**Enclosed linear module, 300 mm stroke**

**Who needs it and why**
- Operators of assembly and test machines who run and repair the machines themselves. Their open slides wear early because dust and small swarf reach the guides.

**What it must do**
- Stroke 300 mm; level payload 47 kg, with its centre up to 250 mm from the slider.
- 500 mm/s and 694 N rated thrust from the operator's motor.
- Repeatability within 0.02 mm.
- Survive a full-speed overrun with full payload.
- 8,000 km before guide or drive is replaced; typical use is 2,500 km a year.

**What it must fit**
- Machine bed: 120 mm wide, two rows of M6 threads 108 mm apart, six per row, spaced 50, 100, 100, 100 and 100 mm.
- Tool plate: two rows 102 mm apart, each with M5 screws 30 and 47.5 mm either side of a central 5 mm dowel.
- Motor: 400 W servo, 60 mm flange, 50 mm pilot, four M5 on a 70 mm circle, shaft 14 x 30 mm; 1.27 N m rated, 3.8 N m peak, 3,000 rpm.
- At most 740 mm long without motor, and 90 mm from bed to tool plate.
- At most 10 kg, so one person can exchange it.

**Environment and upkeep**
- Indoors, 5 to 40 °C, dry dust and swarf; M8 connection for suction.
- Greasing with nothing taken off.
- Worn seals changed on the machine, with hand tools, in 30 minutes.
- Position switches added later without dismantling.

**Business**
- 1,200 a year; works cost below 600 dollars.
- We machine, grind and assemble. Regular suppliers cover castings, forgings, extrusions, sheet metal, plastics, rubber, heat treatment and coatings.

## Design

**What the load does to the slider**

The 47 kg weighs 461 N. With its centre 250 mm out it puts 461 x 0.25 = 115 N m on the guide. The motor adds its own moment, because it pushes at screw height while the load sits at the tool plate. So I need the drive before I can size the guide.

At 3,000 rpm, 500 mm/s means 10 mm per motor turn. A belt on a small pulley moves about 90 mm per turn, so it would need a 9:1 reducer, with its cost, length and backlash. A screw with 10 mm lead does it directly. Rated thrust is 2π x 1.27 x 0.87 / 0.010 = 694 N. A 5 mm lead would stop at 250 mm/s, and a 16 mm lead would give only 434 N.

Peak torque gives 2,080 N. The tool face ends up 46 mm above the screw, so that adds 96 N m. Both moments together make 211 N m. A centre 250 mm out to the side is harder on the guide while the load accelerates. It can add up to 2,080 x 0.25 = 520 N m in yaw at peak thrust, and 694 x 0.25 = 174 N m at rated thrust.

**Fitting guide and screw into 120 mm**

The obvious guide is a pair of bought profile rails on the floor of a channel. Two carriages 34 mm wide take 68 of the 100 mm or so that a 120 mm body leaves inside. The ball nut's flange is 40 mm across its flats, so it doesn't fit between them. Four carriages would also take a large share of the 600 dollars.

Instead I embed the guide. A hardened 100Cr6 bar lies in each inner wall of the body and another in each flank of the slider, with 4 mm balls between. The ball rows are 77 mm apart and 32 mm above the base, and the screw runs between them at 35 mm. That height comes from the nut: a 9 mm floor, 2 mm of air and the flange's 24 mm radius.

The raceways are gothic arches of 2.08 mm radius with contacts at 45°, so one row carries load up, down and sideways. About 25 balls a side carry at once. At 800 N a contact that is 2 x 25 x 800 x cos 45° = 28 kN, and about 500 N m in pitch. The 211 N m uses less than half, and the 174 N m of yaw at rated thrust still fits beside it. The 520 N m doesn't, so with the load that far out the operator must limit the acceleration.

Aluminium grooves can't hold the gauge between two raceways. So the bars are pressed sideways into square grooves, the grooves' lips are rolled over the bars' bevels, and both raceways of a piece are then ground in one clamping. Balls are picked by size for a light preload.

**Getting the balls back**

Each side has one circuit of 64 balls. A moulded cap at each end of the slider scoops them out of the rail and turns them on a 5.5 mm radius round an inner guide. They return through an acetal sleeve in the slider. Caps and turn guides are needed at 4,800 a year each, which pays for moulds. The sleeve is turned from tube, because its 4.4 mm bore is 26 diameters long and a mould core that slender would bend. A 0.8 mm spring wire keeps the loaded row in place when the slider is off its rails.

**Screw, bearings and motor end**

With both ends taken as pinned and a root of about 13 mm, a 16 mm screw over 557 mm whirls near 5,000 rpm. A 12 mm screw, with a root of about 9.5 mm, would whirl near 3,700 rpm, which is under 3,000 after the usual factor of 0.8. I take 16 x 10, rolled to class C7. A ground screw would cost more, and repeatability doesn't need its lead accuracy.

A matched pair of 7201 angular contact bearings with a 40° contact angle fixes the screw at the drive end. A 7001 pair, rated at about 5.5 kN, would last only (5,500 / (0.76 x 1.5 x 694))³ x 10 km = 3,400 km at constant rated thrust. The 7201 is 4 mm larger outside and 2 mm wider, and still fits the drive block. Rated at about 7.5 kN, it gives (7,500 / (0.57 x 1.5 x 694))³ x 10 km = 20,000 km. When peak thrust pushes the screw towards the motor, the retainer's four M3 screws carry 520 N each. The other end floats in a 6000 bearing: over 20 K the aluminium body outgrows the steel screw by 557 x 11.5e-6 x 20 = 0.13 mm.

Two doweled end pieces can't put the screw exactly where a close nut seat would want it. The seat is therefore 28.3 mm for a 28 mm nut. The nut finds its centre on the screw, and only then are its six M5 screws tightened.

A double disc coupling, 2.5 N m rated and 5 peak, covers the motor's 1.27 and 3.8. It sits in a housing 60 mm wide. One 50 mm bore runs through the housing and takes both the drive block's spigot and the motor's pilot.

**Stopping an overrun**

Payload and slider carry about 6 J at 500 mm/s, and about 9 J with the rotating parts. Two posts at each end carry polyurethane tube springs 52 mm long, which I estimate stop it in 11 mm with 1.7 kN. A peg reaches 28 mm into each spring and keeps it from buckling. They stand at 51 mm height, above the return caps, so they take no length from the guide. The bumpers meet the slider 5 mm beyond each end of the stroke.

Springs half as long would need 2.4 kN. With the payload's centre 250 mm to the side and the motor still pushing at 694 N, they would put about √(2,400² + 694²) x 6/9 x 0.25 = 416 N m on the guide, before the payload's weight is counted. The long ones leave √(2,400² / 2 + 694²) x 6/9 x 0.25 = 306 N m, and give by 17 mm. A centre 250 mm above the tool face is 299 mm above the ball rows, which makes it up to 306 x 299 / 250 = 366 N m.

At peak thrust they would give by 32 mm, but the cover meets the strip clamps after 22 mm. So the operator would have to limit the motor to its rated 1.27 N m with every load, which we still have to ask. For the 72 kg that the 9 J stand for, that still allows 694 / 72 = 9.6 m/s².

**Closing the top**

A bellows catches swarf in its folds. I prefer a flat stainless strip, 90 mm wide, over the 69 mm opening. Magnets in the body's lips hold it down, and it climbs 12 mm to pass through the slider. At 0.15 mm thick on a 60 mm bend it sees 190,000 x 0.15 / 120 = 237 MPa, under half of the roughly 500 MPa that spring-hard 301 stands in endless bending.

An ABS cover with ramps snaps over the slider. Acetal shoes under the ramps lay the strip down again, and rubber wipers close the tips.

**Materials and making**

Body, slider and coupling housing are 6063-T6 extrusions, so their long shapes cost little and only the working faces are milled. A steel body of this section would break the 10 kg limit. The idle plate and drive block are milled from 6061-T6 flat bar; at 1,200 a year each, casting tools gain little when nearly every face is a fit.

**Leads, hoses and switches**

The motor stands still, so the module carries no moving cable. T-slots along both upper walls take M3 square nuts for switch brackets. The nuts enter through notches in the idle plate with nothing taken off, and the leads leave near the drive end. A plugged M8 port takes the suction line.

**Assembly and repair**

1. Rails and races are pressed in, staked and ground.
2. The slider gets its sleeves, caps, wires, seals and balls, and runs into the body from the idle end.
3. The screw follows, with the nut loose in its seat. Then come the drive end, lock nut and coupling.
4. An open setting plate on the idle end's dowels holds the floating bearing while the nut is tightened. The idle plate replaces it.
5. Strip, cover and strip clamps go on last.

To change the strip, the operator takes off the tool plate, unsnaps the cover and undoes four clamp screws.

**Check against the brief**

- Stroke: met, 300 mm, with 310 between bumpers.
- Speed and thrust: 500 mm/s is met by calculation. The 694 N isn't shown: the sum has no margin and assumes an efficiency of 0.87, so the drag of screw, bearings and seals has to be measured.
- Payload at 250 mm: missed at the motor's peak thrust with the centre out to the side or above; there the thrust must be limited. To be tested up to rated thrust, where by calculation the guide holds it if the raceways are true arches. Grinding them in place still has to be proven in our shop.
- Repeatability: to be tested. The nut's order sets no limit on axial play yet; it must ask for a nut without play.
- Overrun: missed with the motor pushing at peak thrust, wherever the payload's centre is, because the cover then strikes the strip clamps; the motor must be limited to its rated torque, which the operators haven't agreed to yet. To be tested at rated thrust, where by calculation the guide takes 306 of its 500 N m in yaw and 115 of its 1,000 N m in roll with the centre 250 mm to the side, or up to 366 of 500 N m in pitch with it above: 73 % either way.
- Life: to be tested. The 10.8 kN screw gives (10,800 / (1.5 x 694))³ x 10 km = 11,000 km at constant rated thrust, and its fixed bearings give 20,000 km. The guide's life with the load 250 mm out still has to be worked out.
- Length and height: met, 669 and 81 mm.
- Bed, tool plate and motor faces: met, with M6 holes in rows 108 mm apart, M5 threads and dowel holes in rows 102 mm apart, and a 50 mm pilot bore with four M5 on 70 mm.
- Mass: about 8 kg by estimate; to be weighed.
- Temperature and dust: to be tested. I claim no ingress rating.
- Suction: met, M8 port.
- Greasing with nothing taken off: the nipples are open to the side, but it isn't shown that the balls get their share while grease can escape round the nut. The nut's seat needs a seal on each side of the feed. Each nipple feeds the nut and only its own side's balls, so both sides must be reachable.
- Seal change in 30 minutes: to be tested for the strip, and for the wipers, which are glued in and best changed with the cover. Missed for the slider's end seals: their thread-locked screws also hold the return caps, and so the balls. The caps need screws of their own, and the seals a fixing that can be undone through the strip's opening.
- Switches added later: met, with T-slots and flag threads open from outside.
- Cost: not costed; parts and machining times must be priced before release. The embedded guide, rolled screw and extrusions serve it.

Two trade-offs remain. The screw runs back under load, so an upright axis needs a motor with a brake. Replacing the screw needs the setting plate, which must therefore be sold as a spare part and isn't drawn yet. The nut's seat also still lacks its seals, so some of the nut's grease escapes through the gap that lets it centre.

The model that follows still has the screws that caps and seals share, and can't be released with them. Next:

1. Test an overrun with the payload 250 mm out and the motor still pushing at rated thrust.
2. Work out the guide's life with the load that far out.
3. Redraw the caps before their moulds are ordered, and time a seal change.

design.py (build123d, millimetres) builds the pieces and their assembly, and ends with product, the parts list, where each made piece names the folder of its shop programs. Its other words: bodies: what moves as one, the first standing still; joins: how the copies of a body hold; joints: a tree, each at 0 in the pose drawn; flexible: thin and springy; stops: copies that meet at the end of a range; couples: gears, screws, belts and cables; order: each copy with the way it comes from, and how far; show: about six seconds of the product at work; stands: false if it is held, hung or bolted down; mounted: what a wall, door or bench holds; bends: pressed aside as the other moves; carries: the load of its use; yearly: how many are made in a year; spec: the ratings, loads, sizes and flows of such a product; tools: tool points with their payload; unit: two parts of one bought reducer or screw; tolerances: datums, sizes and fits that matter, by piece. Part 1 of 2:

FILE: design.py
"""Enclosed ball screw linear module: 120 wide, 300 stroke, embedded ball guide, inline mount for a 400 W servo."""
import math

from build123d import *


# Main sizes. x runs from the idle end to the drive end.
WIDTH = 120
SHOULDER = 41
TOP = 62  # the lips that the strip lies on
TOP_W = 95
AXIS_Z = 35  # height of the screw
IDLE_T, BODY_L, BLOCK_T, BOSS_T, HOUSING_L = 14, 552, 12, 11, 80
BLOCK_X = IDLE_T + BODY_L
HOUSING_X = BLOCK_X + BLOCK_T + BOSS_T
LENGTH = HOUSING_X + HOUSING_L
MIDDLE_X = IDLE_T + BODY_L / 2
SLIDER_X = 320
STROKE, OVERTRAVEL = 300, 10
TRAVEL = STROKE + OVERTRAVEL
LEAD_IN, MOUTH, EDGE = 0.5, 0.3, 0.4  # chamfers on seats, on holes and on outside edges
CLEAR = {3: 3.4, 4: 4.5, 5: 5.5, 6: 6.6}  # clearance holes
PITCH = {3: 0.5, 4: 0.7, 5: 0.8, 8: 1.25}
TAP_DRILL = {3: 2.5, 4: 3.3, 5: 4.2, 8: 6.8}
SINK_D = 6.8  # countersink for ISO 10642 M3
PRESS, REAMING = 0.03, 0.2

# Ball guide, with static limits of 28 kN, 500 N m in pitch and yaw and 1,000 N m in roll
BALL_D, BALLS = 4, 64  # in each circuit
ROW_Y, ROW_Z, TURN_R = 38.5, 32, 5.5
TURN_Y, RETURN_Y = ROW_Y - TURN_R, ROW_Y - 2 * TURN_R
RACE_H, RACE_T, RACE_GAP, RACE_EDGE, RACE_TIGHT = 9.6, 5.5, 1, 0.6, 0.02  # rails and races are pressed sideways into square grooves, down to their lands
STAKE, FURROW_OFF = 0.7, 1.3  # a roller then ploughs a furrow beside each flank, which turns a lip over the bar's bevel and draws the bar down
RACE_SEAT = RACE_GAP / 2 + RACE_T  # from the ball row to the back of a rail or race
RACE_BEVEL = RACE_GAP / 2 + STAKE
SEAT_RELIEF_W, SEAT_RELIEF = 3.5, 0.4  # between the two lands
CONTACT, ARCH_R, RACEWAY_R = 45, 0.52 * BALL_D, 2.01  # gothic arch: contact angle, radius of each flank, and its distance from the row
ROOT_W, ROOT_DEEP = 1.2, 3.2  # slot in the arch's root, for grease and for the retaining wire
CROWN_L, CROWN, BELL_L, BELL = 6, 0.03, 1, 0.3  # each end of a raceway is eased off, and then opens wider than the turn's channel
RAIL_L = BODY_L - 0.6
CHANNEL_D, SLEEVE_D, SLEEVE_BORE = 4.4, 7, 7.15
WIRE_D, WIRE_OUT, WIRE_R, WIRE_LEG, WIRE_HOOK = 0.8, 2.55, 1.5, 5, 10  # retaining wire: size, distance from the row, bends, legs and their lean

# Body
WALL_W = 96
BAND_Z, BAND_DEEP = (11, 28), 0.5
FLOOR, BORE_Y, LIP_Y, LIP_T = 9, ROW_Y + RACE_GAP, 34.5, 5  # the channel
RELIEF_W, RELIEF = 60, 0.5  # in the base
MAGNET_Y, MAGNET_W, MAGNET_T = 39.3, 6, 1.5
SENSOR_Z, SENSOR_MOUTH = 57, 3.2  # T-slot for the brackets of slotted optical switches, which the flag on the slider's side trips
SENSOR_Y, SENSOR_W, SENSOR_T = 45, 5.8, 2.1  # its room, for DIN 562 M3 square nuts
ENTRY_X, ENTRY_D = BODY_L - 3.5, 4.5  # where the switches' leads leave the slot
MOUNT_Y, MOUNT_FIRST, MOUNT_PITCH = 54, 68, 100  # for ISO 4762 M6
MOUNT_X = [MOUNT_FIRST] + [MOUNT_FIRST + MOUNT_PITCH * (k + 0.5) for k in range(5)]
MOUNT_SEAT, MOUNT_DEEP = 11, 5.5
PORT_X, PORT_Z, PORT_D = 508, 22, 8  # M8, for suction; plugged
PORT_THREAD, PORT_PLUG_L, PORT_PLUG_IN = 14, 10, 1
EARTH_X, EARTH_DEEP = 111, 6

# End pieces
END_LOW, END_HIGH = (47.5, 6), (55.5, 33.5)  # M5 screws
END_SEAT, END_SEAT_DEEP, END_THREAD = 10, 5.5, 16
DOWEL, DOWEL_D, DOWEL_L, DOWEL_IN = (50, 20), 5, 12, 7
DOWEL_TIGHT, DOWEL_SLIP = 4.98, 5.03  # in the body, and in the end pieces
DOWEL_ROOM = DOWEL_L - DOWEL_IN + 1
DOWEL_POSITION = 0.06  # from the base and a rail's groove: the dowels set the screw parallel to the guide
CLAMP_X, CLAMP_Y, CLAMP_W, CLAMP_T, CLAMP_THREAD = 6.5, 36, 11, 1, 9
TOOLING_Z, TOOLING_D = 57.5, 4
TOOLING_DEEP = 3
NOTCH_L, NOTCH_W = 6, 6  # the nuts go into each T-slot through this notch
NOTCH_Y, NOTCH_R = SENSOR_Y - SENSOR_T, 1.5  # its floor and corners
POST, POST_D, POST_PIN, POST_IN, POST_PEG = (28, 51), 14, 6, 7, 8  # stops, above the return caps and knurled where they grip
POST_GUIDE_D, POST_GUIDE_L = 5.6, 28  # the peg's thinner end slides in the bumper and keeps it from buckling
BUMPER_L, BUMPER_GRIP = 52, 0.3  # two polyurethane tube springs stop 47 kg from 500 mm/s in 11 mm, with 1.7 kN

# Ball screw 16 x 10 and its bearings
SCREW_D, LEAD = 16, 10
JOURNAL_D, JOURNAL_L, JOURNAL_THREAD, STUB_D, STUB_L = 12, 40, 14, 10, 15
TAIL_D, TAIL_FIT, TAIL_L, GROOVE_D, GROOVE_W = 10, 0.01, 11, 9.6, 1.1  # k6
TAIL_KEY, TAIL_KEY_DEEP = 5, 7  # a hexagon key holds the screw while its lock nut is tightened
NUT_D, NUT_L, FLANGE_D, FLANGE_T, FLANGE_FLATS, NUT_PCD = 28, 57, 48, 10, 40, 38
NUT_ANGLES = (45, 90, 135, 225, 270, 315)
NUT_PLAY, NUT_FLOAT = 0.02, 0.15  # its body is g6; it floats each way in the slider until it is centred on the screw and tightened
NUT_SEAT_D = NUT_D + 2 * NUT_FLOAT
FIXED_W, FIXED_D, FLOAT_W, FLOAT_D, ABUTMENT_D = 10, 32, 8, 26, 27  # 7201 and 6000
FLOAT_DEEP, TAIL_ROOM_D, TAIL_ROOM_DEEP = 9, 20, 12
FIXED_IN = 5  # the bearing shoulder, from the drive block's inner face
SHOULDER_X = BLOCK_X + FIXED_IN
THREAD_L = SHOULDER_X - IDLE_T
SPIGOT_L, SPIGOT_PLAY = 3, 0.06  # e7 in the housing's H7 bore, with room for the anodising
RETAINER_D, RETAINER_T, RETAINER_PCD, RETAINER_BORE, RETAINER_THREAD = 48, 5, 40, 17.5, 9
RETAINER_GAP = 0.8  # to the block: the screws clamp the outer rings even if the pair is 0.5 under its width
RETAINER_NOSE = BLOCK_T + BOSS_T + SPIGOT_L + RETAINER_GAP - FIXED_IN - 2 * FIXED_W
SPACER_D, SPACER_L, SPACER_PLAY = 16.5, 8, 0.04
LOCK_AF, LOCK_L, LOCK_COLLAR, LOCK_SET = 19, 12, 3, 9  # a deep socket reaches the hexagon through the motor's pilot
SET_L, SET_TIP_D, SET_TIP_OUT, SET_TIP_L = 4, 1.4, 0.7, 1.5  # its M3 set screw has a brass tip
LOCK_X = SHOULDER_X + 2 * FIXED_W + SPACER_L
COUPLING_D, COUPLING_L, HUB_L, MOTOR_SHAFT = 32, 41, 14, 14
COUPLING_X = SHOULDER_X + JOURNAL_L + STUB_L - HUB_L
HUB_SCREW_X, HUB_SCREW_Y, HUB_SCREW_Z = 4.5, 11, 4

# Coupling housing and lid
HOUSING_W, HOUSING_H, HOUSING_EDGE = 60, 66, 3.5
HOUSING_TOP = AXIS_Z + HOUSING_H / 2
PILOT_D, MOTOR_PCD, MOTOR_THREAD = 50, 70, 12  # face of a 60 mm servo: pilot 50 H7, four M5
HOUSING_LOW, HOUSING_HIGH, HOUSING_THREAD = (19, 10), (18.5, 57), 10  # M4 screws from inside the block
HOUSING_SEAT, HOUSING_SEAT_DEEP = 8, 6.5
LID_X, LID_L, LID_W, LID_R, LID_T, LID_PLAY = 40.5, 50, 49, 2.5, 3, 0.2
LID_SCREWS, LID_THREAD = [(-20, -18.5), (20, 18.5)], 7
PRY_D = 5
WINDOW_L, WINDOW_W, WINDOW_R = 47, 28, 5.5

# Slider
SLIDER_L, SLIDER_W, SLIDER_FOOT, FLANK_Y, NECK_Y = 116, 112, 11, ROW_Y - RACE_GAP, 33
WING_Z, DECK_Z, BAR_Z, PAD_Z, PAD_W = 63, 73, 78.5, 81, 10
BAR_Y = SLIDER_W / 2 - PAD_W
PADS = [(-38.5, 32), (0, 20), (38.5, 32)]  # middle and length
PAD_Y, PAD_THREADS, PAD_THREAD, PAD_DOWEL_DEEP = SLIDER_W / 2 - PAD_W / 2, (-47.5, -30, 30, 47.5), 10, 7  # M5, and a 5 H7 dowel
CATCH_Z, CATCH_Y = 65.5, 55  # rebate for the cover's catches
SIDE_Z, GREASE_X, GREASE_SEAT, GREASE_SINK, NIPPLE_D, NIPPLE_L = 67.5, -22, 10, 2, 6, 6
FLAG_PITCH, FLAG_THREAD = 8, 6  # M3, for a sensor flag
GALLERY_D, GALLERY_Y, NUT_FEED_Y, DROP_D = 5, 5, 8, 4.2  # grease ways
PLUG_D, PLUG_T, PLUG_SEAT = 10, 1, 1.6  # a DIN 470 disc shuts each drop, on a shoulder above the gallery
SLEEVE_L, SLEEVE_HOLE, SLEEVE_GROOVE_W, SLEEVE_GROOVE_D = SLIDER_L - 0.4, 2, 3, 6.2
SCREW_WAY_D, NUT_THREAD = 27.5, 12
KEY_X, KEY_Z, KEY_T = (PADS[0][0] + (PADS[0][1] - PADS[1][1]) / 2) / 2, 74.5, 1.4  # two tabs in the cover enter the deeper gaps between the pads
KEY_GAP = -2 * KEY_X - PADS[1][1]

# Return caps, about the middle of a turn
CAP_T, CAP_H, CAP_IN, CAP_OUT, CAP_R = 9.5, 22, 10, 5.7, 1.5
CAP_CORES = [(-7.1, 6.7, 5.8, 7.5), (2.3, 7.3, 4.6, 7.5), (-7.1, 0, 10, 2.7)]  # x, y, length and depth of the pockets
CAP_CORE_W = 2.8
CAP_SCREW, CAP_THREAD, CAP_PEG, PEG_D, PEG_L = (-2.5, 7.5), 10, (-7.5, 7.5), 2.5, 2.5
SCOOP_D, TURN_GUIDE_R, TURN_GUIDE_H = 3.4, 4.2, 7
SEAL_T, SEAL_LIP, SEAL_IN, SEAL_R, SEAL_PLATE_T = 2, 0.9, 6.5, 1, 1
COLLAR_D, COLLAR_H, LIP_SQUEEZE = 5.2, 1.7, 0.3  # the plate lands on the collars, with the rubber squeezed 15 %
SEAL_EDGE = TURN_R - 1  # where the lip begins
WIRE_SEAT_W = WIRE_D + 0.2

# Sealing strip and its way over the slider
STRIP_W = 90
STRIP_T = 0.15
STRIP_X = (CLAMP_X, BLOCK_X + BLOCK_T / 2)  # the clamp screws
STRIP_SLOT, CORNER_R = 6, 0.5
CREST, RISE, BEND_R, SLOPE = 42, 12, 60, 20
SLOPE_L = (RISE - (2 * BEND_R + STRIP_T) * (1 - math.cos(math.radians(SLOPE)))) / math.sin(math.radians(SLOPE))
GUIDE_FROM, GUIDE_W, GUIDE_T, GUIDE_SCREW, GUIDE_THREAD = 30, 66, 3, (36, 22), 7
GUIDE_Z, STEP_Z, STEP_R = TOP + RISE - GUIDE_T, 68, 5.5
LABEL_L, LABEL_W, LABEL_T, LABEL_X = 38, 62, 0.1, (48, 532)

# Slider cover
COVER_L, COVER_FLAT, COVER_W, COVER_RIM, COVER_TOP = 198, 121, 116, 63.5, 80
RAMP_Z, TIP_Z, RAMP_W, TIP_W, TIP_CLIP = 75.5, 71.5, 96, 87, 4
COVER_WALL, SKIRT, COVER_PLAY, DRAFT = COVER_TOP - BAR_Z, 1.5, 0.2, 0.6
ARCH_W, FLAG_W, SIDE_WINDOW_Z = 12, 16, 73.5
BARB_L, BARB, RIB_T, RIB_PITCH, RIBS = 20, 0.8, 1.6, 18, 5
SHOE_X, SHOE_L, SHOE_W, SHOE_T = 84.5, 21, 84, 2  # an acetal shoe under the ribs of each ramp lays the strip down
SHOE_PEG_D, SHOE_PEG_Z, SHOE_GRIP, SHOE_BOSS_D = 3, 70, 0.04, 5.4
SHOE_FLOAT = 0.5  # each way: one peg locates the shoe in a round hole, the other is gripped by the flanks of a slot that takes up their pitch
SHOE_SOCKET_Z = 71.5  # holes and slots are cored up to the ramp's wall, so that its face doesn't sink
SHOE_SOLE = STRIP_T + COVER_PLAY  # the labels pass under it
WIPER_W, WIPER_T, WIPER_TOP, WIPER_BACK = 85, 2, 65, 69
WIPER_LIP, WIPER_SQUEEZE = 0.7, 0.5

SIDES = (-1, 1)
CORNERS = [(end, side) for end in SIDES for side in SIDES]
LOW = (Align.CENTER, Align.CENTER, Align.MIN)
HIGH = (Align.CENTER, Align.CENTER, Align.MAX)
PLUS_X, MINUS_X, PLUS_Y, MINUS_Y, UP, DOWN = (1, 0, 0), (-1, 0, 0), (0, 1, 0), (0, -1, 0), (0, 0, 1), (0, 0, -1)


def both(*places):
    """Each (y, z) with its mirror image."""
    return [(side * y, z) for y, z in places for side in SIDES]


def ring(diameter, angles):
    """(y, z) on a circle about the screw."""
    return [(diameter / 2 * math.cos(math.radians(a)), AXIS_Z + diameter / 2 * math.sin(math.radians(a))) for a in angles]


def mirrored(half):
    return half + [(-u, *rest) for u, *rest in reversed(half)]


def facing(point, way):
    """A place whose z points that way."""
    return Location(Plane(origin=point, z_dir=way))


def on_end(x, way, places):
    return [facing((x, y, z), way) for y, z in places]


def outline(corners):
    """A face through corners (u, v) or (u, v, radius)."""
    with BuildSketch() as face:
        points = [c[:2] for c in corners]
        clockwise = sum(a[0] * b[1] - a[1] * b[0] for a, b in zip(points, points[1:] + points[:1])) < 0
        Polygon(*(points[::-1] if clockwise else points), align=None)
        for u, v, radius in (c for c in corners if len(c) == 3):
            fillet(face.vertices().sort_by_distance((u, v, 0))[0], radius)
    return face.sketch


def drill_depth(size, thread):
    return thread + 4 * PITCH[size]


def drilled(diameter, depth):
    """A blind hole down from z = 0, with the drill's point."""
    with BuildPart() as hole:
        revolve(Plane.XZ * outline([(0, 0), (0, -depth - diameter / 2 / math.tan(math.radians(70))), (diameter / 2, -depth), (diameter / 2, 0)]), Axis.Z)
    return hole.part


def tapped(size, thread):
    """A blind thread down from z = 0, with its core hole and its chamfered mouth."""
    with BuildPart() as hole:
        add(drilled(TAP_DRILL[size], drill_depth(size, thread)))
        add(seat(size, thread, MOUTH))
    return hole.part


def reamed(diameter, depth):
    """A blind dowel hole down from z = 0; the drill goes deeper than the reamer."""
    with BuildPart() as hole:
        add(drilled(round(diameter - REAMING, 1), depth + 1))
        add(seat(diameter, depth, MOUTH))
    return hole.part


def seat(diameter, depth, edge=LEAD_IN):
    """A flat-bottomed bore down from z = 0, with its lead-in."""
    r = diameter / 2
    with BuildPart() as hole:
        revolve(Plane.XZ * outline([(0, 0), (0, -depth), (r, -depth), (r, -edge), (r + edge, 0)]), Axis.Z)
    return hole.part


END_SCREWS = both(END_LOW, END_HIGH)
HOUSING_SCREWS = both(HOUSING_LOW, HOUSING_HIGH)
DIAGONALS = (45, 135, 225, 315)
RETAINER_SCREWS = ring(RETAINER_PCD, DIAGONALS)
MOTOR_SCREWS = ring(MOTOR_PCD, DIAGONALS)
NUT_SCREWS = ring(NUT_PCD, NUT_ANGLES)
CAP_SCREWS = both(*[(TURN_Y + CAP_SCREW[0], ROW_Z + side * CAP_SCREW[1]) for side in SIDES])
CAP_PEGS = both(*[(TURN_Y + CAP_PEG[0], ROW_Z + side * CAP_PEG[1]) for side in SIDES])
GUIDE_SCREWS = [(end * GUIDE_SCREW[0], side * GUIDE_SCREW[1]) for end, side in CORNERS]
SHOE_PEGS = [(SHOE_X, side * RIB_PITCH * (RIBS - 1) / 2) for side in SIDES]
GREASE_DROPS = both((RETURN_Y, ROW_Z + 2), (NUT_FEED_Y, AXIS_Z + 8))  # y, and the height that they are drilled down to
POST_L = (BODY_L - SLIDER_L - TRAVEL) / 2 - BUMPER_L
END_OUTLINE = mirrored([(WIDTH / 2, 0), (WIDTH / 2, SHOULDER), (TOP_W / 2, SHOULDER), (TOP_W / 2, TOP)])
HOUSING_OUTLINE = mirrored([(HOUSING_W / 2 - HOUSING_EDGE, HOUSING_TOP - HOUSING_H), (HOUSING_W / 2, HOUSING_TOP - HOUSING_H + HOUSING_EDGE),
                            (HOUSING_W / 2, HOUSING_TOP - HOUSING_EDGE), (HOUSING_W / 2 - HOUSING_EDGE, HOUSING_TOP)])


# The fixed link

def race_grooves(way, stock):
    """Both grooves before staking, in y and z; way is 1 outside the ball rows and -1 inside them."""
    with BuildSketch() as grooves:
        with Locations(both((ROW_Y + way * (RACE_SEAT - stock) / 2, ROW_Z))):
            Rectangle(RACE_SEAT - stock, RACE_H - 2 * stock)
        with Locations(both((ROW_Y + way * RACE_SEAT, ROW_Z))):
            Rectangle(2 * SEAT_RELIEF, SEAT_RELIEF_W)
    return grooves.sketch


def staked(piece, way, start, length):
    """The piece with the lips of both grooves rolled over; each lip holds the metal of its furrow."""
    half, furrow = RACE_H / 2, RACE_H / 2 + FURROW_OFF
    lips = [(half, 0), (half - STAKE, 0), (half, STAKE)]
    furrows = [(furrow - STAKE / 2, 0), (furrow + STAKE / 2, 0), (furrow, STAKE)]
    with BuildPart() as part:
        add(piece)
        for corners, mode in ((lips, Mode.ADD), (furrows, Mode.SUBTRACT)):
            with BuildSketch(Plane.YZ.offset(start)):
                for side, up in CORNERS:
                    add(outline([(side * (ROW_Y + way * (RACE_GAP + deep)), ROW_Z + up * across) for across, deep in corners]))
            extrude(amount=length, mode=mode)
    return part.part


def body_section(stock=0):
    """The extrusion; stock is left on the base and in the rail grooves."""
    half = WIDTH / 2
    with BuildSketch() as section:
        add(outline(mirrored([
            (RELIEF_W / 2, RELIEF), (RELIEF_W / 2 + RELIEF + stock, -stock), (half, -stock, 0.5),
            (half, BAND_Z[0]), (half - BAND_DEEP, BAND_Z[0] + BAND_DEEP), (half - BAND_DEEP, BAND_Z[1] - BAND_DEEP), (half, BAND_Z[1]),
            (half, SHOULDER, 0.5), (WALL_W / 2, SHOULDER, 0.4), (WALL_W / 2, SENSOR_Z), (TOP_W / 2, SENSOR_Z), (TOP_W / 2, TOP, 1),
            (LIP_Y, TOP, 0.5), (LIP_Y, TOP - LIP_T, 1), (BORE_Y, TOP - LIP_T - 3, 2), (BORE_Y, FLOOR, 5)])))
        with Locations(both((MAGNET_Y, TOP))):
            Rectangle(MAGNET_W + 0.2, 2 * MAGNET_T, mode=Mode.SUBTRACT)
        with Locations(both((SENSOR_Y, SENSOR_Z))):
            RectangleRounded(SENSOR_T, SENSOR_W, 0.4, mode=Mode.SUBTRACT)
        with Locations(both((WALL_W / 2, SENSOR_Z))):
            Rectangle(WALL_W - 2 * SENSOR_Y, SENSOR_MOUTH, mode=Mode.SUBTRACT)
        add(race_grooves(1, stock), mode=Mode.SUBTRACT)
    return section.sketch


def machined_body():
    with BuildPart() as body:
        extrude(Plane.YZ * body_section(), BODY_L, dir=PLUS_X)
        with BuildSketch(Plane.XY.offset(SHOULDER)):  # seats for the mounting screws, open to the side
            with Locations([(x, side * WIDTH / 2) for x in MOUNT_X for side in SIDES]):
                SlotCenterToCenter(WIDTH - 2 * MOUNT_Y, MOUNT_SEAT, rotation=90)
        extrude(amount=-MOUNT_DEEP, mode=Mode.SUBTRACT)
        with Locations([(x, side * MOUNT_Y, SHOULDER - MOUNT_DEEP) for x in MOUNT_X for side in SIDES]):
            add(seat(CLEAR[6], SHOULDER, MOUTH), mode=Mode.SUBTRACT)
        for x, way in ((0, MINUS_X), (BODY_L, PLUS_X)):
            with Locations(on_end(x, way, END_SCREWS)):
                add(tapped(5, END_THREAD), mode=Mode.SUBTRACT)
            with Locations(on_end(x, way, both(DOWEL))):
                add(drilled(DOWEL_TIGHT, DOWEL_IN + 1), mode=Mode.SUBTRACT)
                add(seat(DOWEL_TIGHT, DOWEL_IN, MOUTH), mode=Mode.SUBTRACT)
        with Locations(facing((PORT_X, BAND_DEEP - WIDTH / 2, PORT_Z), MINUS_Y)):
            Hole(TAP_DRILL[PORT_D] / 2, WIDTH / 2)
            add(seat(PORT_D, PORT_THREAD, MOUTH), mode=Mode.SUBTRACT)
        with Locations(facing((EARTH_X, BAND_DEEP - WIDTH / 2, PORT_Z), MINUS_Y)):
            add(tapped(3, EARTH_DEEP), mode=Mode.SUBTRACT)
        with Locations([facing((ENTRY_X, side * WALL_W / 2, SENSOR_Z), (0, side, 0)) for side in SIDES]):
            Cylinder(ENTRY_D / 2, WALL_W / 2 - SENSOR_Y, align=HIGH, mode=Mode.SUBTRACT)
    return body.part


def make_body():
    return staked(machined_body(), 1, 0, BODY_L)


def arch_centre(side):
    """Of the arch's flank on that side, from the ball row."""
    a = math.radians(CONTACT)
    return -side * (ARCH_R - RACEWAY_R) * math.sin(a), (ARCH_R - RACEWAY_R) * math.cos(a)


def run_in(length):
    """The eased end of a raceway: (radius about the ball row, x)."""
    end = length / 2
    return [(BALL_D / 2, end - CROWN_L), (RACEWAY_R + CROWN, end - BELL_L), (RACEWAY_R + BELL, end)]


def race_bar(length):
    """Hardened bar along x with a gothic arch in its top; the ball centres lie on the x axis."""
    with BuildPart() as bar:
        with Locations((0, 0, -RACE_GAP / 2)):
            Box(length, RACE_H + RACE_TIGHT, RACE_T, align=HIGH)
        chamfer(bar.edges().filter_by(Axis.X).group_by(Axis.Z)[0], RACE_EDGE)
        chamfer(bar.edges().filter_by(Axis.X).group_by(Axis.Z)[-1], RACE_BEVEL)
        with BuildSketch(Plane.YZ):
            with Locations(arch_centre(-1)):
                Circle(ARCH_R)
            with Locations(arch_centre(1)):
                Circle(ARCH_R, mode=Mode.INTERSECT)
            Rectangle(ROOT_W, 2 * ROOT_DEEP)
        extrude(amount=length / 2, both=True, mode=Mode.SUBTRACT)
        for end in SIDES:
            flank = [(end * x, r) for r, x in run_in(length)]
            revolve(outline([(flank[0][0], 0), *flank, (flank[-1][0], 0)]), Axis.X, mode=Mode.SUBTRACT)
    return bar.part


def make_rail():
    return race_bar(RAIL_L)


def make_magnet_strip():
    with BuildPart() as strip:
        Box(RAIL_L, MAGNET_W, MAGNET_T, align=HIGH)
    return strip.part


def end_piece(thickness, inner, outer, clamp_x, broken):
    """What the idle plate and the drive block share; inner and outer are the x of the two faces, broken those with chamfered edges."""
    inward, outward = (PLUS_X, MINUS_X) if inner > outer else (MINUS_X, PLUS_X)
    with BuildPart() as plate:
        extrude(Plane.YZ * outline(END_OUTLINE), thickness, dir=PLUS_X)
        chamfer([edge for x in broken for edge in plate.edges().filter_by_position(Axis.X, x - EDGE, x + EDGE)], EDGE)
        with Locations(on_end(outer, outward, END_SCREWS)):
            Hole(CLEAR[5] / 2, thickness)
        with BuildSketch(Plane.YZ.offset(outer)):  # the upper screw seats open to the side
            with Locations(both(END_LOW)):
                Circle(END_SEAT / 2)
            with Locations(both((WIDTH / 2, END_HIGH[1]))):
                SlotCenterToCenter(WIDTH - 2 * END_HIGH[0], END_SEAT)
        extrude(amount=END_SEAT_DEEP, dir=inward, mode=Mode.SUBTRACT)
        with Locations(on_end(inner, inward, both(DOWEL))):
            add(reamed(DOWEL_SLIP, DOWEL_ROOM), mode=Mode.SUBTRACT)
        with Locations(on_end(inner, inward, both(POST))):
            add(reamed(POST_PIN, POST_IN + 0.5), mode=Mode.SUBTRACT)
        with Locations([(clamp_x, side * CLAMP_Y, TOP) for side in SIDES]):
            add(tapped(4, CLAMP_THREAD), mode=Mode.SUBTRACT)
    return plate.part


def make_idle_plate():
    with BuildPart() as plate:
        add(end_piece(IDLE_T, IDLE_T, 0, CLAMP_X, (0, IDLE_T)))
        with Locations(facing((IDLE_T, 0, AXIS_Z), PLUS_X)):  # the 6000 bearing floats here
            add(seat(FLOAT_D, FLOAT_DEEP), mode=Mode.SUBTRACT)
            Hole(TAIL_ROOM_D / 2, TAIL_ROOM_DEEP)
        with BuildSketch(Plane.YZ.offset(IDLE_T)):
            with Locations(both((TOP_W / 2, SENSOR_Z))):
                RectangleRounded(TOP_W - 2 * NOTCH_Y, NOTCH_W, NOTCH_R)
        extrude(amount=-NOTCH_L, mode=Mode.SUBTRACT)
        with Locations(on_end(0, MINUS_X, both((CLAMP_Y, TOOLING_Z)))):
            Hole(TOOLING_D / 2, TOOLING_DEEP)
    return plate.part


def make_drive_block():
    face = BLOCK_T + BOSS_T + SPIGOT_L
    with BuildPart() as block:
        add(end_piece(BLOCK_T, 0, BLOCK_T, BLOCK_T / 2, (0,)))
        extrude(Plane.YZ.offset(BLOCK_T) * outline(HOUSING_OUTLINE), BOSS_T, dir=PLUS_X)
        with Locations(facing((face, 0, AXIS_Z), PLUS_X)):
            Cylinder((PILOT_D - SPIGOT_PLAY) / 2, SPIGOT_L, align=HIGH)  # centres the housing
            chamfer(block.edges().group_by(Axis.X)[-1], LEAD_IN)
            add(seat(FIXED_D, face - FIXED_IN), mode=Mode.SUBTRACT)  # the pair of 7201 bearings
            Hole(ABUTMENT_D / 2, face)
        with Locations(on_end(face, PLUS_X, RETAINER_SCREWS)):
            add(tapped(3, RETAINER_THREAD), mode=Mode.SUBTRACT)
        with Locations(on_end(0, MINUS_X, HOUSING_SCREWS)):
            CounterBoreHole(CLEAR[4] / 2, HOUSING_SEAT / 2, HOUSING_SEAT_DEEP, face)
    return block.part


def make_coupling_housing():
    with BuildPart() as housing:
        extrude(Plane.YZ * outline(HOUSING_OUTLINE), HOUSING_L, dir=PLUS_X)
        chamfer(housing.edges().group_by(Axis.X)[-1], EDGE)
        with Locations(facing((0, 0, AXIS_Z), MINUS_X), facing((HOUSING_L, 0, AXIS_Z), PLUS_X)):  # one bore for spigot and motor
            add(seat(PILOT_D, HOUSING_L / 2), mode=Mode.SUBTRACT)
        with Locations(on_end(0, MINUS_X, HOUSING_SCREWS)):
            add(tapped(4, HOUSING_THREAD), mode=Mode.SUBTRACT)
        with Locations(on_end(HOUSING_L, PLUS_X, MOTOR_SCREWS)):
            add(tapped(5, MOTOR_THREAD), mode=Mode.SUBTRACT)
        top = Plane((LID_X, 0, HOUSING_TOP))
        with BuildSketch(top):
            RectangleRounded(LID_L + 2 * LID_PLAY, LID_W + 2 * LID_PLAY, LID_R + LID_PLAY)
            with Locations((-LID_L / 2, 0)):
                Circle(PRY_D / 2)
        extrude(amount=-LID_T, mode=Mode.SUBTRACT)
        with BuildSketch(top):
            RectangleRounded(WINDOW_L, WINDOW_W, WINDOW_R)
        extrude(amount=-HOUSING_H / 2, mode=Mode.SUBTRACT)
        with Locations([(LID_X + x, y, HOUSING_TOP - LID_T) for x, y in LID_SCREWS]):
            add(tapped(3, LID_THREAD), mode=Mode.SUBTRACT)
    return housing.part


def make_lid():
    with BuildPart() as lid:
        with BuildSketch():
            RectangleRounded(LID_L, LID_W, LID_R)
        extrude(amount=LID_T)
        with Locations([(x, y, LID_T) for x, y in LID_SCREWS]):
            CounterSinkHole(CLEAR[3] / 2, SINK_D / 2, counter_sink_angle=90)
    return lid.part


def make_bearing_retainer():
    with BuildPart() as retainer:
        Cylinder(RETAINER_D / 2, RETAINER_T, align=HIGH)
        chamfer(retainer.edges().filter_by(GeomType.CIRCLE), LEAD_IN)
        Cylinder(FIXED_D / 2 - 0.1, RETAINER_NOSE, align=LOW)  # bears on the outer rings only
        Cylinder(ABUTMENT_D / 2, RETAINER_NOSE, align=LOW, mode=Mode.SUBTRACT)
        Hole(RETAINER_BORE / 2)
        with PolarLocations(RETAINER_PCD / 2, len(DIAGONALS), DIAGONALS[0]):
            Hole(CLEAR[3] / 2)
    return retainer.part


def make_stop_post():
    with BuildPart() as post:
        Cylinder(POST_D / 2, POST_L, align=LOW)
        Cylinder((POST_PIN + PRESS) / 2, POST_IN, align=HIGH)
        with Locations((0, 0, POST_L)):
            Cylinder((POST_PIN + BUMPER_GRIP) / 2, POST_PEG, align=LOW)
        ends = post.edges().filter_by(GeomType.CIRCLE).sort_by(Axis.Z)
        chamfer([ends[0], ends[-1]], LEAD_IN)
        with Locations((0, 0, POST_L)):
            Cylinder(POST_GUIDE_D / 2, POST_GUIDE_L, align=LOW)
        chamfer(post.edges().filter_by(GeomType.CIRCLE).sort_by(Axis.Z)[-1], LEAD_IN)
    return post.part


def make_bumper():
    with BuildPart() as bumper:
        Cylinder(POST_D / 2, BUMPER_L, align=LOW)
        Hole(POST_PIN / 2)
    return bumper.part


def strip_way(lift):
    """Corners (x, z, radius) of a line that lies lift above the strip's underside, where it comes down from the slider."""
    a = math.radians(SLOPE)
    upper, lower = BEND_R + lift, BEND_R + STRIP_T - lift
    x = CREST + upper * math.tan(a / 2)
    return [(x, TOP + RISE + lift, upper), (x + RISE / math.tan(a), TOP + lift, lower)]


STRIP_ENDS = (STRIP_X[0] - CLAMP_W / 2 - SLIDER_X, STRIP_X[1] + CLAMP_W / 2 - SLIDER_X)


def make_sealing_strip():
    """As it lies, about the slider's middle: the flat strip is sprung over the strip guides."""
    lines = []
    for lift in (0, STRIP_T):
        way = strip_way(lift)
        lines.append([(STRIP_ENDS[0], TOP + lift), *[(-x, z, r) for x, z, r in reversed(way)], *way, (STRIP_ENDS[1], TOP + lift)])
    with BuildPart() as strip:
        extrude(Plane.XZ * outline(lines[0] + lines[1][::-1]), STRIP_W / 2, both=True)
        with BuildSketch(Plane.XY.offset(TOP)):  # slots, to draw out the slack
            with Locations([(x - SLIDER_X, side * CLAMP_Y) for x in STRIP_X for side in SIDES]):
                SlotOverall(STRIP_SLOT, CLEAR[4])
        extrude(amount=STRIP_T, mode=Mode.SUBTRACT)
    return strip.part


def make_strip_clamp():
    with BuildPart() as clamp:
        with BuildSketch():
            RectangleRounded(CLAMP_W, STRIP_W, CORNER_R)
            with GridLocations(1, 2 * CLAMP_Y, 1, 2):
                Circle(CLEAR[4] / 2, mode=Mode.SUBTRACT)
        extrude(amount=CLAMP_T)
    return clamp.part


def make_label():
    with BuildPart() as label:
        with BuildSketch():
            RectangleRounded(LABEL_L, LABEL_W, CORNER_R)
        extrude(amount=LABEL_T)
    return label.part


# The slider

def slider_section(stock=0):
    """The extrusion; stock is left on the pads and in the race grooves."""
    half = SLIDER_W / 2
    with BuildSketch() as section:
        add(outline(mirrored([
            (FLANK_Y, SLIDER_FOOT, 4), (FLANK_Y, TOP - LIP_T - 4, 1), (NECK_Y, TOP - LIP_T - 1, 2), (NECK_Y, WING_Z, 1),
            (CATCH_Y, WING_Z), (CATCH_Y, CATCH_Z), (half, CATCH_Z), (half, PAD_Z + stock), (BAR_Y, PAD_Z + stock), (BAR_Y, DECK_Z)])))
        add(race_grooves(-1, stock), mode=Mode.SUBTRACT)
    return section.sketch


def machined_slider():
    end = SLIDER_L / 2
    with BuildPart() as slider:
        extrude(Plane.YZ * slider_section(), end, both=True)
        with BuildSketch(Plane.XY.offset(BAR_Z)):  # leaves the six pads standing
            Rectangle(SLIDER_L, SLIDER_W)
            for x, length in PADS:
                with Locations((x, 0)):
                    Rectangle(length, SLIDER_W, mode=Mode.SUBTRACT)
        extrude(amount=PAD_Z - BAR_Z, mode=Mode.SUBTRACT)
        chamfer(slider.edges().group_by(Axis.Z)[-1], EDGE)
        with Locations((KEY_X, 0, KEY_Z)):  # for the cover's tabs
            Box(KEY_GAP, SLIDER_W, BAR_Z - KEY_Z, align=LOW, mode=Mode.SUBTRACT)
        for start, z in ((GUIDE_FROM - COVER_PLAY, GUIDE_Z), (CREST, STEP_Z)):  # seats of the strip guides, and room under them
            with BuildSketch(Plane.XY.offset(z)):
                with GridLocations(SLIDER_L, 1, 2, 1):
                    RectangleRounded(2 * (end - start), 2 * BAR_Y, STEP_R)
            extrude(amount=DECK_Z - z, mode=Mode.SUBTRACT)
        with Locations([(x, y, GUIDE_Z) for x, y in GUIDE_SCREWS]):
            add(tapped(3, GUIDE_THREAD), mode=Mode.SUBTRACT)
        with Locations([(x, side * PAD_Y, PAD_Z) for x in PAD_THREADS for side in SIDES]):
            add(tapped(5, PAD_THREAD), mode=Mode.SUBTRACT)
        with Locations([(0, side * PAD_Y, PAD_Z) for side in SIDES]):
            add(reamed(DOWEL_D, PAD_DOWEL_DEEP), mode=Mode.SUBTRACT)
        with Locations(facing((-end, 0, AXIS_Z), MINUS_X)):  # the ball nut's seat
            add(seat(NUT_SEAT_D, NUT_L - FLANGE_T + 1), mode=Mode.SUBTRACT)
            Hole(SCREW_WAY_D / 2, SLIDER_L)
        with Locations(on_end(-end, MINUS_X, NUT_SCREWS)):
            add(tapped(5, NUT_THREAD), mode=Mode.SUBTRACT)
        with Locations(on_end(0, PLUS_X, both((RETURN_Y, ROW_Z)))):
            Cylinder(SLEEVE_BORE / 2, SLIDER_L, mode=Mode.SUBTRACT)
        for x, way in ((-end, MINUS_X), (end, PLUS_X)):
            with Locations(on_end(x, way, CAP_SCREWS)):
                add(tapped(3, CAP_THREAD), mode=Mode.SUBTRACT)
            with Locations(on_end(x, way, CAP_PEGS)):
                add(drilled(PEG_D, PEG_L + 0.5), mode=Mode.SUBTRACT)
        for side in SIDES:  # the far side is like the near one
            wall, out = side * SLIDER_W / 2, (0, side, 0)
            with BuildSketch(Plane.XZ.offset(-wall)):
                with Locations((GREASE_X, WING_Z)):
                    SlotCenterToCenter(2 * (SIDE_Z - WING_Z), GREASE_SEAT, rotation=90)
            extrude(amount=GREASE_SINK, dir=(0, -side, 0), mode=Mode.SUBTRACT)
            with Locations(facing((GREASE_X, wall - side * GREASE_SINK, SIDE_Z), out)):
                add(drilled(GALLERY_D, SLIDER_W / 2 - GREASE_SINK - GALLERY_Y), mode=Mode.SUBTRACT)
                add(reamed(NIPPLE_D, NIPPLE_L), mode=Mode.SUBTRACT)
            with Locations([facing((x * FLAG_PITCH / 2, wall, SIDE_Z), out) for x in SIDES]):
                add(tapped(3, FLAG_THREAD), mode=Mode.SUBTRACT)
        for y, z in GREASE_DROPS:
            with Locations((GREASE_X, y, DECK_Z)):
                Hole(DROP_D / 2, DECK_Z - z)
                add(seat(PLUG_D, PLUG_SEAT, MOUTH), mode=Mode.SUBTRACT)
    return slider.part


def make_slider():
    return staked(machined_slider(), -1, -SLIDER_L / 2, SLIDER_L)


def make_slider_race():
    return race_bar(SLIDER_L)


def make_return_sleeve():
    """Shut in between two caps. Both ends are alike: however it lies, one of its ring grooves is under the grease drop."""
    with BuildPart() as sleeve:
        Cylinder(SLEEVE_D / 2, SLEEVE_L)
        Hole(CHANNEL_D / 2)
        chamfer(sleeve.edges().filter_by(GeomType.CIRCLE), MOUTH)
        with BuildSketch([Plane.XY.offset(end * GREASE_X) for end in SIDES]):
            Circle(SLEEVE_D)
            Circle(SLEEVE_GROOVE_D / 2, mode=Mode.SUBTRACT)
        extrude(amount=SLEEVE_GROOVE_W / 2, both=True, mode=Mode.SUBTRACT)
        with Locations([facing((0, 0, end * GREASE_X), PLUS_X) for end in SIDES]):
            Cylinder(SLEEVE_HOLE / 2, 2 * SLEEVE_D, mode=Mode.SUBTRACT)
    return sleeve.part


def wire_end(lift=0):
    """Corners (x, z) of the retaining wire's bend and leg, as on a return cap; lift gives a line inside the wire's middle."""
    a, x, z = math.radians(WIRE_HOOK), TURN_R + WIRE_OUT, CAP_T - WIRE_D / 4
    drop = lift * (math.tan(a) + 1 / math.cos(a))
    return [(x - lift, z - drop), (x - WIRE_LEG, z - WIRE_LEG * math.tan(a) - lift / math.cos(a))]


def make_retaining_wire():
    """Keeps the loaded balls in the race when the slider is off its rails. It runs free in the rail's slot and hooks over both caps; x and z as on a cap."""
    bend, tip = wire_end()
    half = [(x, 0, SLIDER_L / 2 + z) for x, z in (bend, tip)]
    with BuildPart() as wire:
        with BuildLine() as line:
            FilletPolyline(*[(x, y, -z) for x, y, z in reversed(half)], *half, radius=WIRE_R)
        way = line.wire()
        with BuildSketch(Plane(way @ 0, z_dir=way % 0)):
            Circle(WIRE_D / 2)
        sweep(path=way)
    return wire.part


def turn_guide_blank(play):
    """Half a disc about y, standing on z = 0, with coned ends for draft."""
    r, h = TURN_GUIDE_R + play, TURN_GUIDE_H / 2 + play
    with BuildPart() as blank:
        revolve(outline([(0, -h), (-r, 0.1 - h), (-r, h - 0.1), (0, h)]), Axis.Y, 180)
    return blank.part


def turn_room():
    """The balls' way round a turn, with the seat of the turn guide."""
    with BuildPart() as room:
        with BuildSketch():
            with Locations((-TURN_R, 0)):
                Circle(CHANNEL_D / 2)
            add(outline([(0, -CHANNEL_D / 2 - 0.15), (0, CHANNEL_D / 2 + 0.15), (-TURN_R, CHANNEL_D / 2), (-TURN_R, -CHANNEL_D / 2)]))
        revolve(axis=Axis.Y, revolution_arc=180)
        add(turn_guide_blank(0.08))
    return room.part


def cap_holes():
    with BuildPart() as holes:
        with Locations([(CAP_SCREW[0], side * CAP_SCREW[1]) for side in SIDES]):
            Cone(CLEAR[3] / 2 + 0.05, CLEAR[3] / 2 - 0.06, CAP_T + COLLAR_H, align=LOW)
    return holes.part


def make_return_cap():
    """z = 0 lies on the slider's end, x points to the rail."""
    with BuildPart() as cap:
        with BuildSketch():
            with Locations(((CAP_OUT - CAP_IN) / 2, 0)):
                RectangleRounded(CAP_IN + CAP_OUT, CAP_H, CAP_R)
        extrude(amount=CAP_T, taper=DRAFT)
        with BuildSketch():  # the scoop runs in the rail's raceway
            with Locations((TURN_R, 0)):
                Circle(SCOOP_D / 2)
        extrude(amount=CAP_T, taper=DRAFT)
        add(turn_room(), mode=Mode.SUBTRACT)
        for x, y, length, depth in CAP_CORES:  # cored out to an even wall
            with BuildSketch(Plane.XY.offset(CAP_T)):
                with Locations([(x, side * y) for side in SIDES]):
                    RectangleRounded(CAP_CORE_W, length, 0.8)
            extrude(amount=-depth, taper=1, mode=Mode.SUBTRACT)
        with Locations([(CAP_SCREW[0], side * CAP_SCREW[1], CAP_T) for side in SIDES]):
            Cylinder(COLLAR_D / 2, COLLAR_H, align=LOW)
        add(cap_holes(), mode=Mode.SUBTRACT)
        (x, z), (tip_x, tip_z) = wire_end(WIRE_D / 2)  # seat of the retaining wire's leg, which the end seal shuts
        wire_seat = [(x, 0), (x, z, WIRE_R - WIRE_D / 2), (tip_x, tip_z), (tip_x, CAP_T), (x + WIRE_D, CAP_T), (x + WIRE_D, 0)]
        extrude(Plane.XZ * outline(wire_seat), WIRE_SEAT_W / 2, both=True, mode=Mode.SUBTRACT)
        with Locations([(CAP_PEG[0], side * CAP_PEG[1]) for side in SIDES]):
            Cylinder(PEG_D / 2 - 0.03, PEG_L, align=HIGH)
    return cap.part


def make_turn_guide():
    with BuildPart() as guide:
        add(turn_guide_blank(0))
        Torus(TURN_R, CHANNEL_D / 2, rotation=(90, 0, 0), mode=Mode.SUBTRACT)
    return guide.part


def seal_face(edge, hole):
    with BuildSketch() as face:
        with Locations(((edge - SEAL_IN) / 2, 0)):
            RectangleRounded(edge + SEAL_IN, CAP_H, SEAL_R)
        with Locations([(CAP_SCREW[0], side * CAP_SCREW[1]) for side in SIDES]):
            Circle(hole / 2, mode=Mode.SUBTRACT)
    return face.sketch


def make_end_seal():
    hole = COLLAR_D + 0.2
    with BuildPart() as seal:
        extrude(seal_face(SEAL_EDGE, hole), SEAL_T)
        with BuildSketch():  # the lip presses on the rail and in its raceway, and fills the slot
            add(seal_face(TURN_R + RACE_GAP / 2 + LIP_SQUEEZE, hole))
            with Locations((TURN_R, 0)):
                Circle(RACEWAY_R + LIP_SQUEEZE)
                Rectangle(2 * ROOT_DEEP, ROOT_W)
        extrude(amount=SEAL_LIP)
    return seal.part


def make_seal_plate():
    with BuildPart() as plate:
        extrude(seal_face(SEAL_EDGE, CLEAR[3]), SEAL_PLATE_T)
    return plate.part


def guide_profile(lift):
    """A face of the strip guide, from its seat to the foot of the slope."""
    a = math.radians(SLOPE)
    x, z, radius = strip_way(lift)[0]
    run = radius * math.tan(a / 2) + SLOPE_L
    return [(GUIDE_FROM, z), (x, z, radius), (x + run * math.cos(a), z - run * math.sin(a))]


def make_strip_guide():
    top, under = guide_profile(0), guide_profile(-GUIDE_T)
    with BuildPart() as guide:
        extrude(Plane.XZ * outline(under + top[::-1]), GUIDE_W / 2, both=True)
        with Locations([(GUIDE_SCREW[0], side * GUIDE_SCREW[1], TOP + RISE) for side in SIDES]):
            CounterSinkHole(CLEAR[3] / 2, SINK_D / 2 + 0.2, counter_sink_angle=90)
    return guide.part


def cover_form(side, top):
    """The cover's outside; with its wall at the sides and on top, the room in it."""
    flat, tip = COVER_FLAT / 2, COVER_L / 2
    half = [(flat + 0.5, COVER_W / 2), (tip - TIP_CLIP, RAMP_W / 2), (tip, TIP_W / 2)]
    step = flat - top + (COVER_TOP - RAMP_Z) * math.tan(math.radians(2))
    with BuildPart() as form:
        with BuildSketch(Plane.XY.offset(COVER_RIM)):
            add(outline(mirrored([(x, -y) for x, y in half] + half[::-1])))
            if side:
                offset(amount=-side, kind=Kind.INTERSECTION)
        extrude(amount=COVER_TOP - COVER_RIM, taper=DRAFT)
        extrude(Plane.XZ * outline(mirrored([(tip, COVER_RIM), (tip, TIP_Z - top), (step, RAMP_Z - top), (flat - top, COVER_TOP - top)])), COVER_W, both=True, mode=Mode.INTERSECT)
    return form.part


def under_strip(lift):
    """All that lies lower than lift above the strip's underside, under both ramps."""
    (x, z, _), foot = strip_way(lift)
    with BuildPart() as under:
        extrude(Plane.XZ * outline(mirrored([(COVER_L, TOP - COVER_W), (COVER_L, foot[1]), foot, (x, z)])), COVER_W, both=True)
    return under.part

def cover_room():
    """The room in the cover, and the ribs and bosses in it that carry the shoes."""
    rib_from, rib_to = COVER_FLAT / 2 + 4, COVER_L / 2 - SKIRT - WIPER_T - COVER_PLAY
    holes, slots = ([(end * x, y) for end in SIDES] for x, y in SHOE_PEGS)
    with BuildPart() as ribs:
        with BuildSketch(Plane.XY.offset(RAMP_Z)):
            with GridLocations(rib_from + rib_to, RIB_PITCH, 2, RIBS):
                Rectangle(rib_to - rib_from, RIB_T)
        extrude(amount=TOP - RAMP_Z, taper=DRAFT)
        with BuildSketch(Plane.XY.offset(RAMP_Z)):
            with Locations(holes):
                Circle(SHOE_BOSS_D / 2)
            with Locations(slots):
                SlotCenterToCenter(2 * SHOE_FLOAT, SHOE_BOSS_D, rotation=90)
        extrude(amount=TOP - RAMP_Z, taper=DRAFT)
        with BuildSketch(Plane.XY.offset(SHOE_SOCKET_Z)):
            with Locations(holes):
                Circle(SHOE_PEG_D / 2)
            with Locations(slots):
                SlotCenterToCenter(2 * SHOE_FLOAT, SHOE_PEG_D, rotation=90)
        extrude(amount=TOP - RAMP_Z, mode=Mode.SUBTRACT)
        add(under_strip(SHOE_SOLE + SHOE_T), mode=Mode.SUBTRACT)
    return cover_form(SKIRT, COVER_WALL), ribs.part


def catch_profile():
    """A barb on the skirt, in y and z; the skirt above it leans out to the pad's window."""
    y = SLIDER_W / 2
    skirt = COVER_W / 2 - SKIRT + 0.2
    return [(skirt, COVER_RIM), (skirt, BAR_Z), (y + COVER_PLAY + 0.03, BAR_Z), (y + 0.08, CATCH_Z), (y - BARB, CATCH_Z - 0.15), (y - BARB, CATCH_Z - 0.45), (y + 0.3, COVER_RIM)]


def pad_windows():
    with BuildPart() as windows:
        with BuildSketch(Plane.XY.offset(BAR_Z)):
            for x, length in PADS:
                with Locations([(x, side * PAD_Y) for side in SIDES]):
                    Rectangle(length + 2 * COVER_PLAY, PAD_W + 2 * COVER_PLAY + 0.06)
        extrude(amount=COVER_WALL)
    return windows.part


def rim_notches():
    """Windows for the grease nipples and flag threads, and seats for the wipers."""
    with BuildPart() as notches:
        with BuildSketch(Plane.XZ):
            with Locations((GREASE_X, SIDE_WINDOW_Z - ARCH_W / 2)):
                Circle(ARCH_W / 2)
            with Locations((GREASE_X, COVER_RIM)):
                Trapezoid(ARCH_W + 0.2, SIDE_WINDOW_Z - ARCH_W / 2 - COVER_RIM, 88.6, align=(Align.CENTER, Align.MIN))
            with Locations((0, COVER_RIM)):
                Trapezoid(FLAG_W, SIDE_WINDOW_Z - COVER_RIM, 89, align=(Align.CENTER, Align.MIN))
        extrude(amount=COVER_W / 2, both=True)
        with Locations([(end * COVER_L / 2, 0, COVER_RIM) for end in SIDES]):
            Box(2 * SKIRT + 0.4, WIPER_W + 2 * COVER_PLAY, WIPER_TOP - COVER_RIM, align=LOW)
    return notches.part


def make_slider_cover():
    room, ribs = cover_room()
    with BuildPart() as cover:
        add(cover_form(0, 0))
        fillet(cover.faces().sort_by(Axis.Z)[-1].edges(), 0.5)
        ramps = [face for face in cover.faces() if face.normal_at().Z > 0.9 and face.center().Z < RAMP_Z]
        fillet([edge for face in ramps for edge in face.edges().sort_by(Axis.Z)[:-1]], 0.5)
        add(room, mode=Mode.SUBTRACT)
        add(ribs & cover_form(SKIRT / 2, COVER_WALL / 2))
        for x, _ in (PADS[0], PADS[-1]):  # each barb is moulded through the window above it
            for side in SIDES:
                extrude(Plane.YZ.offset(x) * outline([(side * y, z) for y, z in catch_profile()]), BARB_L / 2, both=True)
        with BuildSketch(Plane.XY.offset(BAR_Z)):  # turned round, the cover stands on these tabs and its catches stay open
            with Locations([(KEY_X, side * PAD_Y) for side in SIDES]):
                Rectangle(KEY_T, PAD_W - 2)
        extrude(amount=KEY_Z + COVER_PLAY - BAR_Z, taper=DRAFT)
        add(pad_windows(), mode=Mode.SUBTRACT)
        add(rim_notches(), mode=Mode.SUBTRACT)
    return cover.part


def make_strip_shoe():
    """The strip springs up against its sole and keeps it on the cover's ribs."""
    with BuildPart() as shoe:
        with Locations((SHOE_X, 0, TOP)):
            Box(SHOE_L, SHOE_W, RISE, align=LOW)
        add(under_strip(SHOE_SOLE + SHOE_T), mode=Mode.INTERSECT)
        with Locations([(x, y, SHOE_PEG_Z) for x, y in SHOE_PEGS]):
            Cylinder((SHOE_PEG_D + SHOE_GRIP) / 2, SHOE_PEG_Z - TOP, align=HIGH)
        chamfer(shoe.edges().group_by(Axis.Z)[-1], EDGE)
        add(under_strip(SHOE_SOLE), mode=Mode.SUBTRACT)
    return shoe.part


def wiper_profile():
    """In x, from the cover's tip, and z: the back is glued behind the tip, the lip leans out and presses on the strip."""
    back, foot, root = -SKIRT - 0.06, TOP + STRIP_T - WIPER_SQUEEZE, WIPER_TOP - 1
    return [(0.8, foot), (0, root), (0, WIPER_TOP), (back, WIPER_TOP), (back, WIPER_BACK), (back - WIPER_T, WIPER_BACK), (back - WIPER_T, root),
            (-1.5 * WIPER_LIP, root), (0.8 - WIPER_LIP, foot)]


def make_wiper():
    with BuildPart() as wiper:
        extrude(Plane.XZ * outline(wiper_profile()), WIPER_W / 2, both=True)
    return wiper.part


# The screw

def make_bearing_spacer():
    with BuildPart() as spacer:
        Cylinder(SPACER_D / 2, SPACER_L, align=LOW)
        Hole((JOURNAL_D + SPACER_PLAY) / 2)
        chamfer(spacer.edges().filter_by(GeomType.CIRCLE), MOUTH)
    return spacer.part


# Bought parts

def make_ball_screw():
    """The shoulder of the fixed bearing lies on z = 0, the right-hand thread below it."""
    with BuildPart() as screw:
        Cylinder(SCREW_D / 2, THREAD_L, align=HIGH)
        chamfer(screw.edges().filter_by(GeomType.CIRCLE), LEAD_IN)
        Cylinder(JOURNAL_D / 2, JOURNAL_L, align=LOW)
        Cylinder(STUB_D / 2, JOURNAL_L + STUB_L, align=LOW)
        Cylinder((TAIL_D + TAIL_FIT) / 2, THREAD_L + TAIL_L, align=HIGH)
        ends = screw.edges().filter_by(GeomType.CIRCLE).sort_by(Axis.Z)
        chamfer([ends[0], ends[-1]], LEAD_IN)
        with BuildSketch(Plane.XY.offset(-THREAD_L - FLOAT_W)):  # DIN 471 groove
            Circle(TAIL_D)
            Circle(GROOVE_D / 2, mode=Mode.SUBTRACT)
        extrude(amount=-GROOVE_W, mode=Mode.SUBTRACT)
        with BuildSketch(Plane.XY.offset(-THREAD_L - TAIL_L)):
            RegularPolygon(TAIL_KEY / 2, 6, major_radius=False)
        extrude(amount=TAIL_KEY_DEEP, mode=Mode.SUBTRACT)
    return screw.part


def make_ball_nut():
    """DIN 69051 flange, form B, along x; it seats on x = 0."""
    with BuildPart() as nut:
        with BuildSketch(Plane.YZ):
            Circle(FLANGE_D / 2)
            Rectangle(FLANGE_FLATS, FLANGE_D, mode=Mode.INTERSECT)
            with Locations([(y, z - AXIS_Z) for y, z in NUT_SCREWS]):
                Circle(CLEAR[5] / 2, mode=Mode.SUBTRACT)
        extrude(amount=-FLANGE_T)
        with BuildSketch(Plane.YZ):
            Circle((NUT_D - NUT_PLAY) / 2)
        extrude(amount=NUT_L - FLANGE_T)
        chamfer(nut.edges().group_by(Axis.X)[-1], 0.8)
        Cylinder(SCREW_D / 2, 2 * NUT_L, rotation=(0, 90, 0), mode=Mode.SUBTRACT)
        with BuildSketch(Plane.YZ.offset(SLIDER_L / 2 + GREASE_X)):  # grease groove and hole
            Circle(NUT_D)
            Circle(NUT_D / 2 - 1, mode=Mode.SUBTRACT)
        extrude(amount=2, both=True, mode=Mode.SUBTRACT)
        with Locations((SLIDER_L / 2 + GREASE_X, 0, NUT_D / 2)):
            Hole(1.5, NUT_D / 2)
    return nut.part


def bearing_ring(inside, outside, width):
    with BuildPart() as part:
        Cylinder(outside / 2, width, align=LOW)
        Hole(inside / 2)
        chamfer(part.edges().filter_by(GeomType.CIRCLE), 0.2)
    return part.part


def make_circlip():
    """DIN 471 10 x 1, as it sits in its groove."""
    inner, lug, gap = GROOVE_D / 2, 3.3, 2.4
    with BuildPart() as clip:
        with BuildSketch():
            with Locations((0, 0.35)):
                Circle(inner + 1.45)
            Rectangle(gap + 6, inner + lug, align=(Align.CENTER, Align.MAX))
            Circle(inner + lug, mode=Mode.INTERSECT)
            Circle(inner, mode=Mode.SUBTRACT)
            Rectangle(gap, 2 * inner + lug, align=(Align.CENTER, Align.MAX), mode=Mode.SUBTRACT)
            with Locations(both((2.7, -6))):
                Circle(0.75, mode=Mode.SUBTRACT)
        extrude(amount=1)
    return clip.part


def make_lock_nut():
    """Along x from 0, with a set screw from above."""
    with BuildPart() as nut:
        with BuildSketch(Plane.YZ):
            Circle(SPACER_D / 2)
        extrude(amount=LOCK_L)
        with BuildSketch(Plane.YZ.offset(LOCK_COLLAR)):
            RegularPolygon(LOCK_AF / 2, 6, major_radius=False)
        extrude(amount=LOCK_L - LOCK_COLLAR)
        Cylinder(JOURNAL_D / 2, 2 * LOCK_L, rotation=(0, 90, 0), mode=Mode.SUBTRACT)
        with Locations((LOCK_SET, 0, LOCK_AF / 2)):
            Hole(3 / 2, LOCK_AF / 2)
    return nut.part


def make_lock_nut_set_screw():
    """z = 0 is the end of its brass tip."""
    with BuildPart() as screw:
        with Locations((0, 0, SET_L)):
            add(set_screw(3, SET_L - SET_TIP_OUT))
        Cylinder(SET_TIP_D / 2, SET_TIP_L, align=LOW, mode=Mode.SUBTRACT)
    return screw.part


def make_set_screw_tip():
    with BuildPart() as tip:
        Cylinder(SET_TIP_D / 2, SET_TIP_L, align=LOW)
    return tip.part


def make_coupling():
    """Along x from 0: two slit clamp hubs, two disc packs and a ring between them."""
    gap, pack = 2.5, 0.6
    with BuildPart() as coupling:
        with Locations(facing((0, 0, 0), PLUS_X), facing((COUPLING_L, 0, 0), MINUS_X)):
            Cylinder(COUPLING_D / 2, HUB_L, align=LOW)
        with Locations(facing((COUPLING_L / 2, 0, 0), PLUS_X)):
            Cylinder(COUPLING_D / 2, COUPLING_L - 2 * (HUB_L + gap))
        for x, turn in ((HUB_L + gap / 2, 0), (COUPLING_L - HUB_L - gap / 2, 90)):
            with Locations(facing((x, 0, 0), PLUS_X)):
                Cylinder(COUPLING_D / 2 - 0.5, pack)
                with PolarLocations(HUB_SCREW_Y + 1, 2, turn):
                    Cylinder(2.5, gap / 2, align=LOW)
                with PolarLocations(HUB_SCREW_Y + 1, 2, turn + 90):
                    Cylinder(2.5, gap / 2, align=HIGH)
        with Locations(facing((HUB_L, 0, 0), PLUS_X)):
            Cylinder(STUB_D / 2, HUB_L, align=HIGH, mode=Mode.SUBTRACT)
            Cylinder(MOTOR_SHAFT / 2, COUPLING_L, align=LOW, mode=Mode.SUBTRACT)
        for x in (HUB_SCREW_X, COUPLING_L - HUB_SCREW_X):
            with Locations((x, COUPLING_D / 4, 0)):
                Box(2 * HUB_SCREW_X, COUPLING_D / 2, 1, mode=Mode.SUBTRACT)
            with Locations((x + math.copysign(HUB_SCREW_X, COUPLING_L / 2 - x), COUPLING_D / 4, 0)):
                Box(0.8, COUPLING_D / 2, COUPLING_D, mode=Mode.SUBTRACT)
            with Locations((x, HUB_SCREW_Y, HUB_SCREW_Z)):
                Cylinder(3, COUPLING_D, align=LOW, mode=Mode.SUBTRACT)
                Hole(CLEAR[3] / 2, HUB_SCREW_Z)
                Hole(3 / 2)
    return coupling.part


def make_grease_nipple():
    """Flush press-in type, JB/T 7940.4."""
    with BuildPart() as nipple:
        Cylinder((NIPPLE_D + PRESS) / 2, NIPPLE_L, align=HIGH)
        chamfer(nipple.edges().sort_by(Axis.Z)[0], MOUTH)
        CounterSinkHole(0.75, 2.5, counter_sink_angle=110)
    return nipple.part


def make_grease_plug():
    """DIN 470 disc, as it lies once it is pressed flat and has spread in its seat."""
    with BuildPart() as plug:
        Cylinder((PLUG_D + PRESS) / 2, PLUG_T, align=LOW)
    return plug.part


def make_ball():
    with BuildPart() as ball:
        Sphere(BALL_D / 2)
    return ball.part
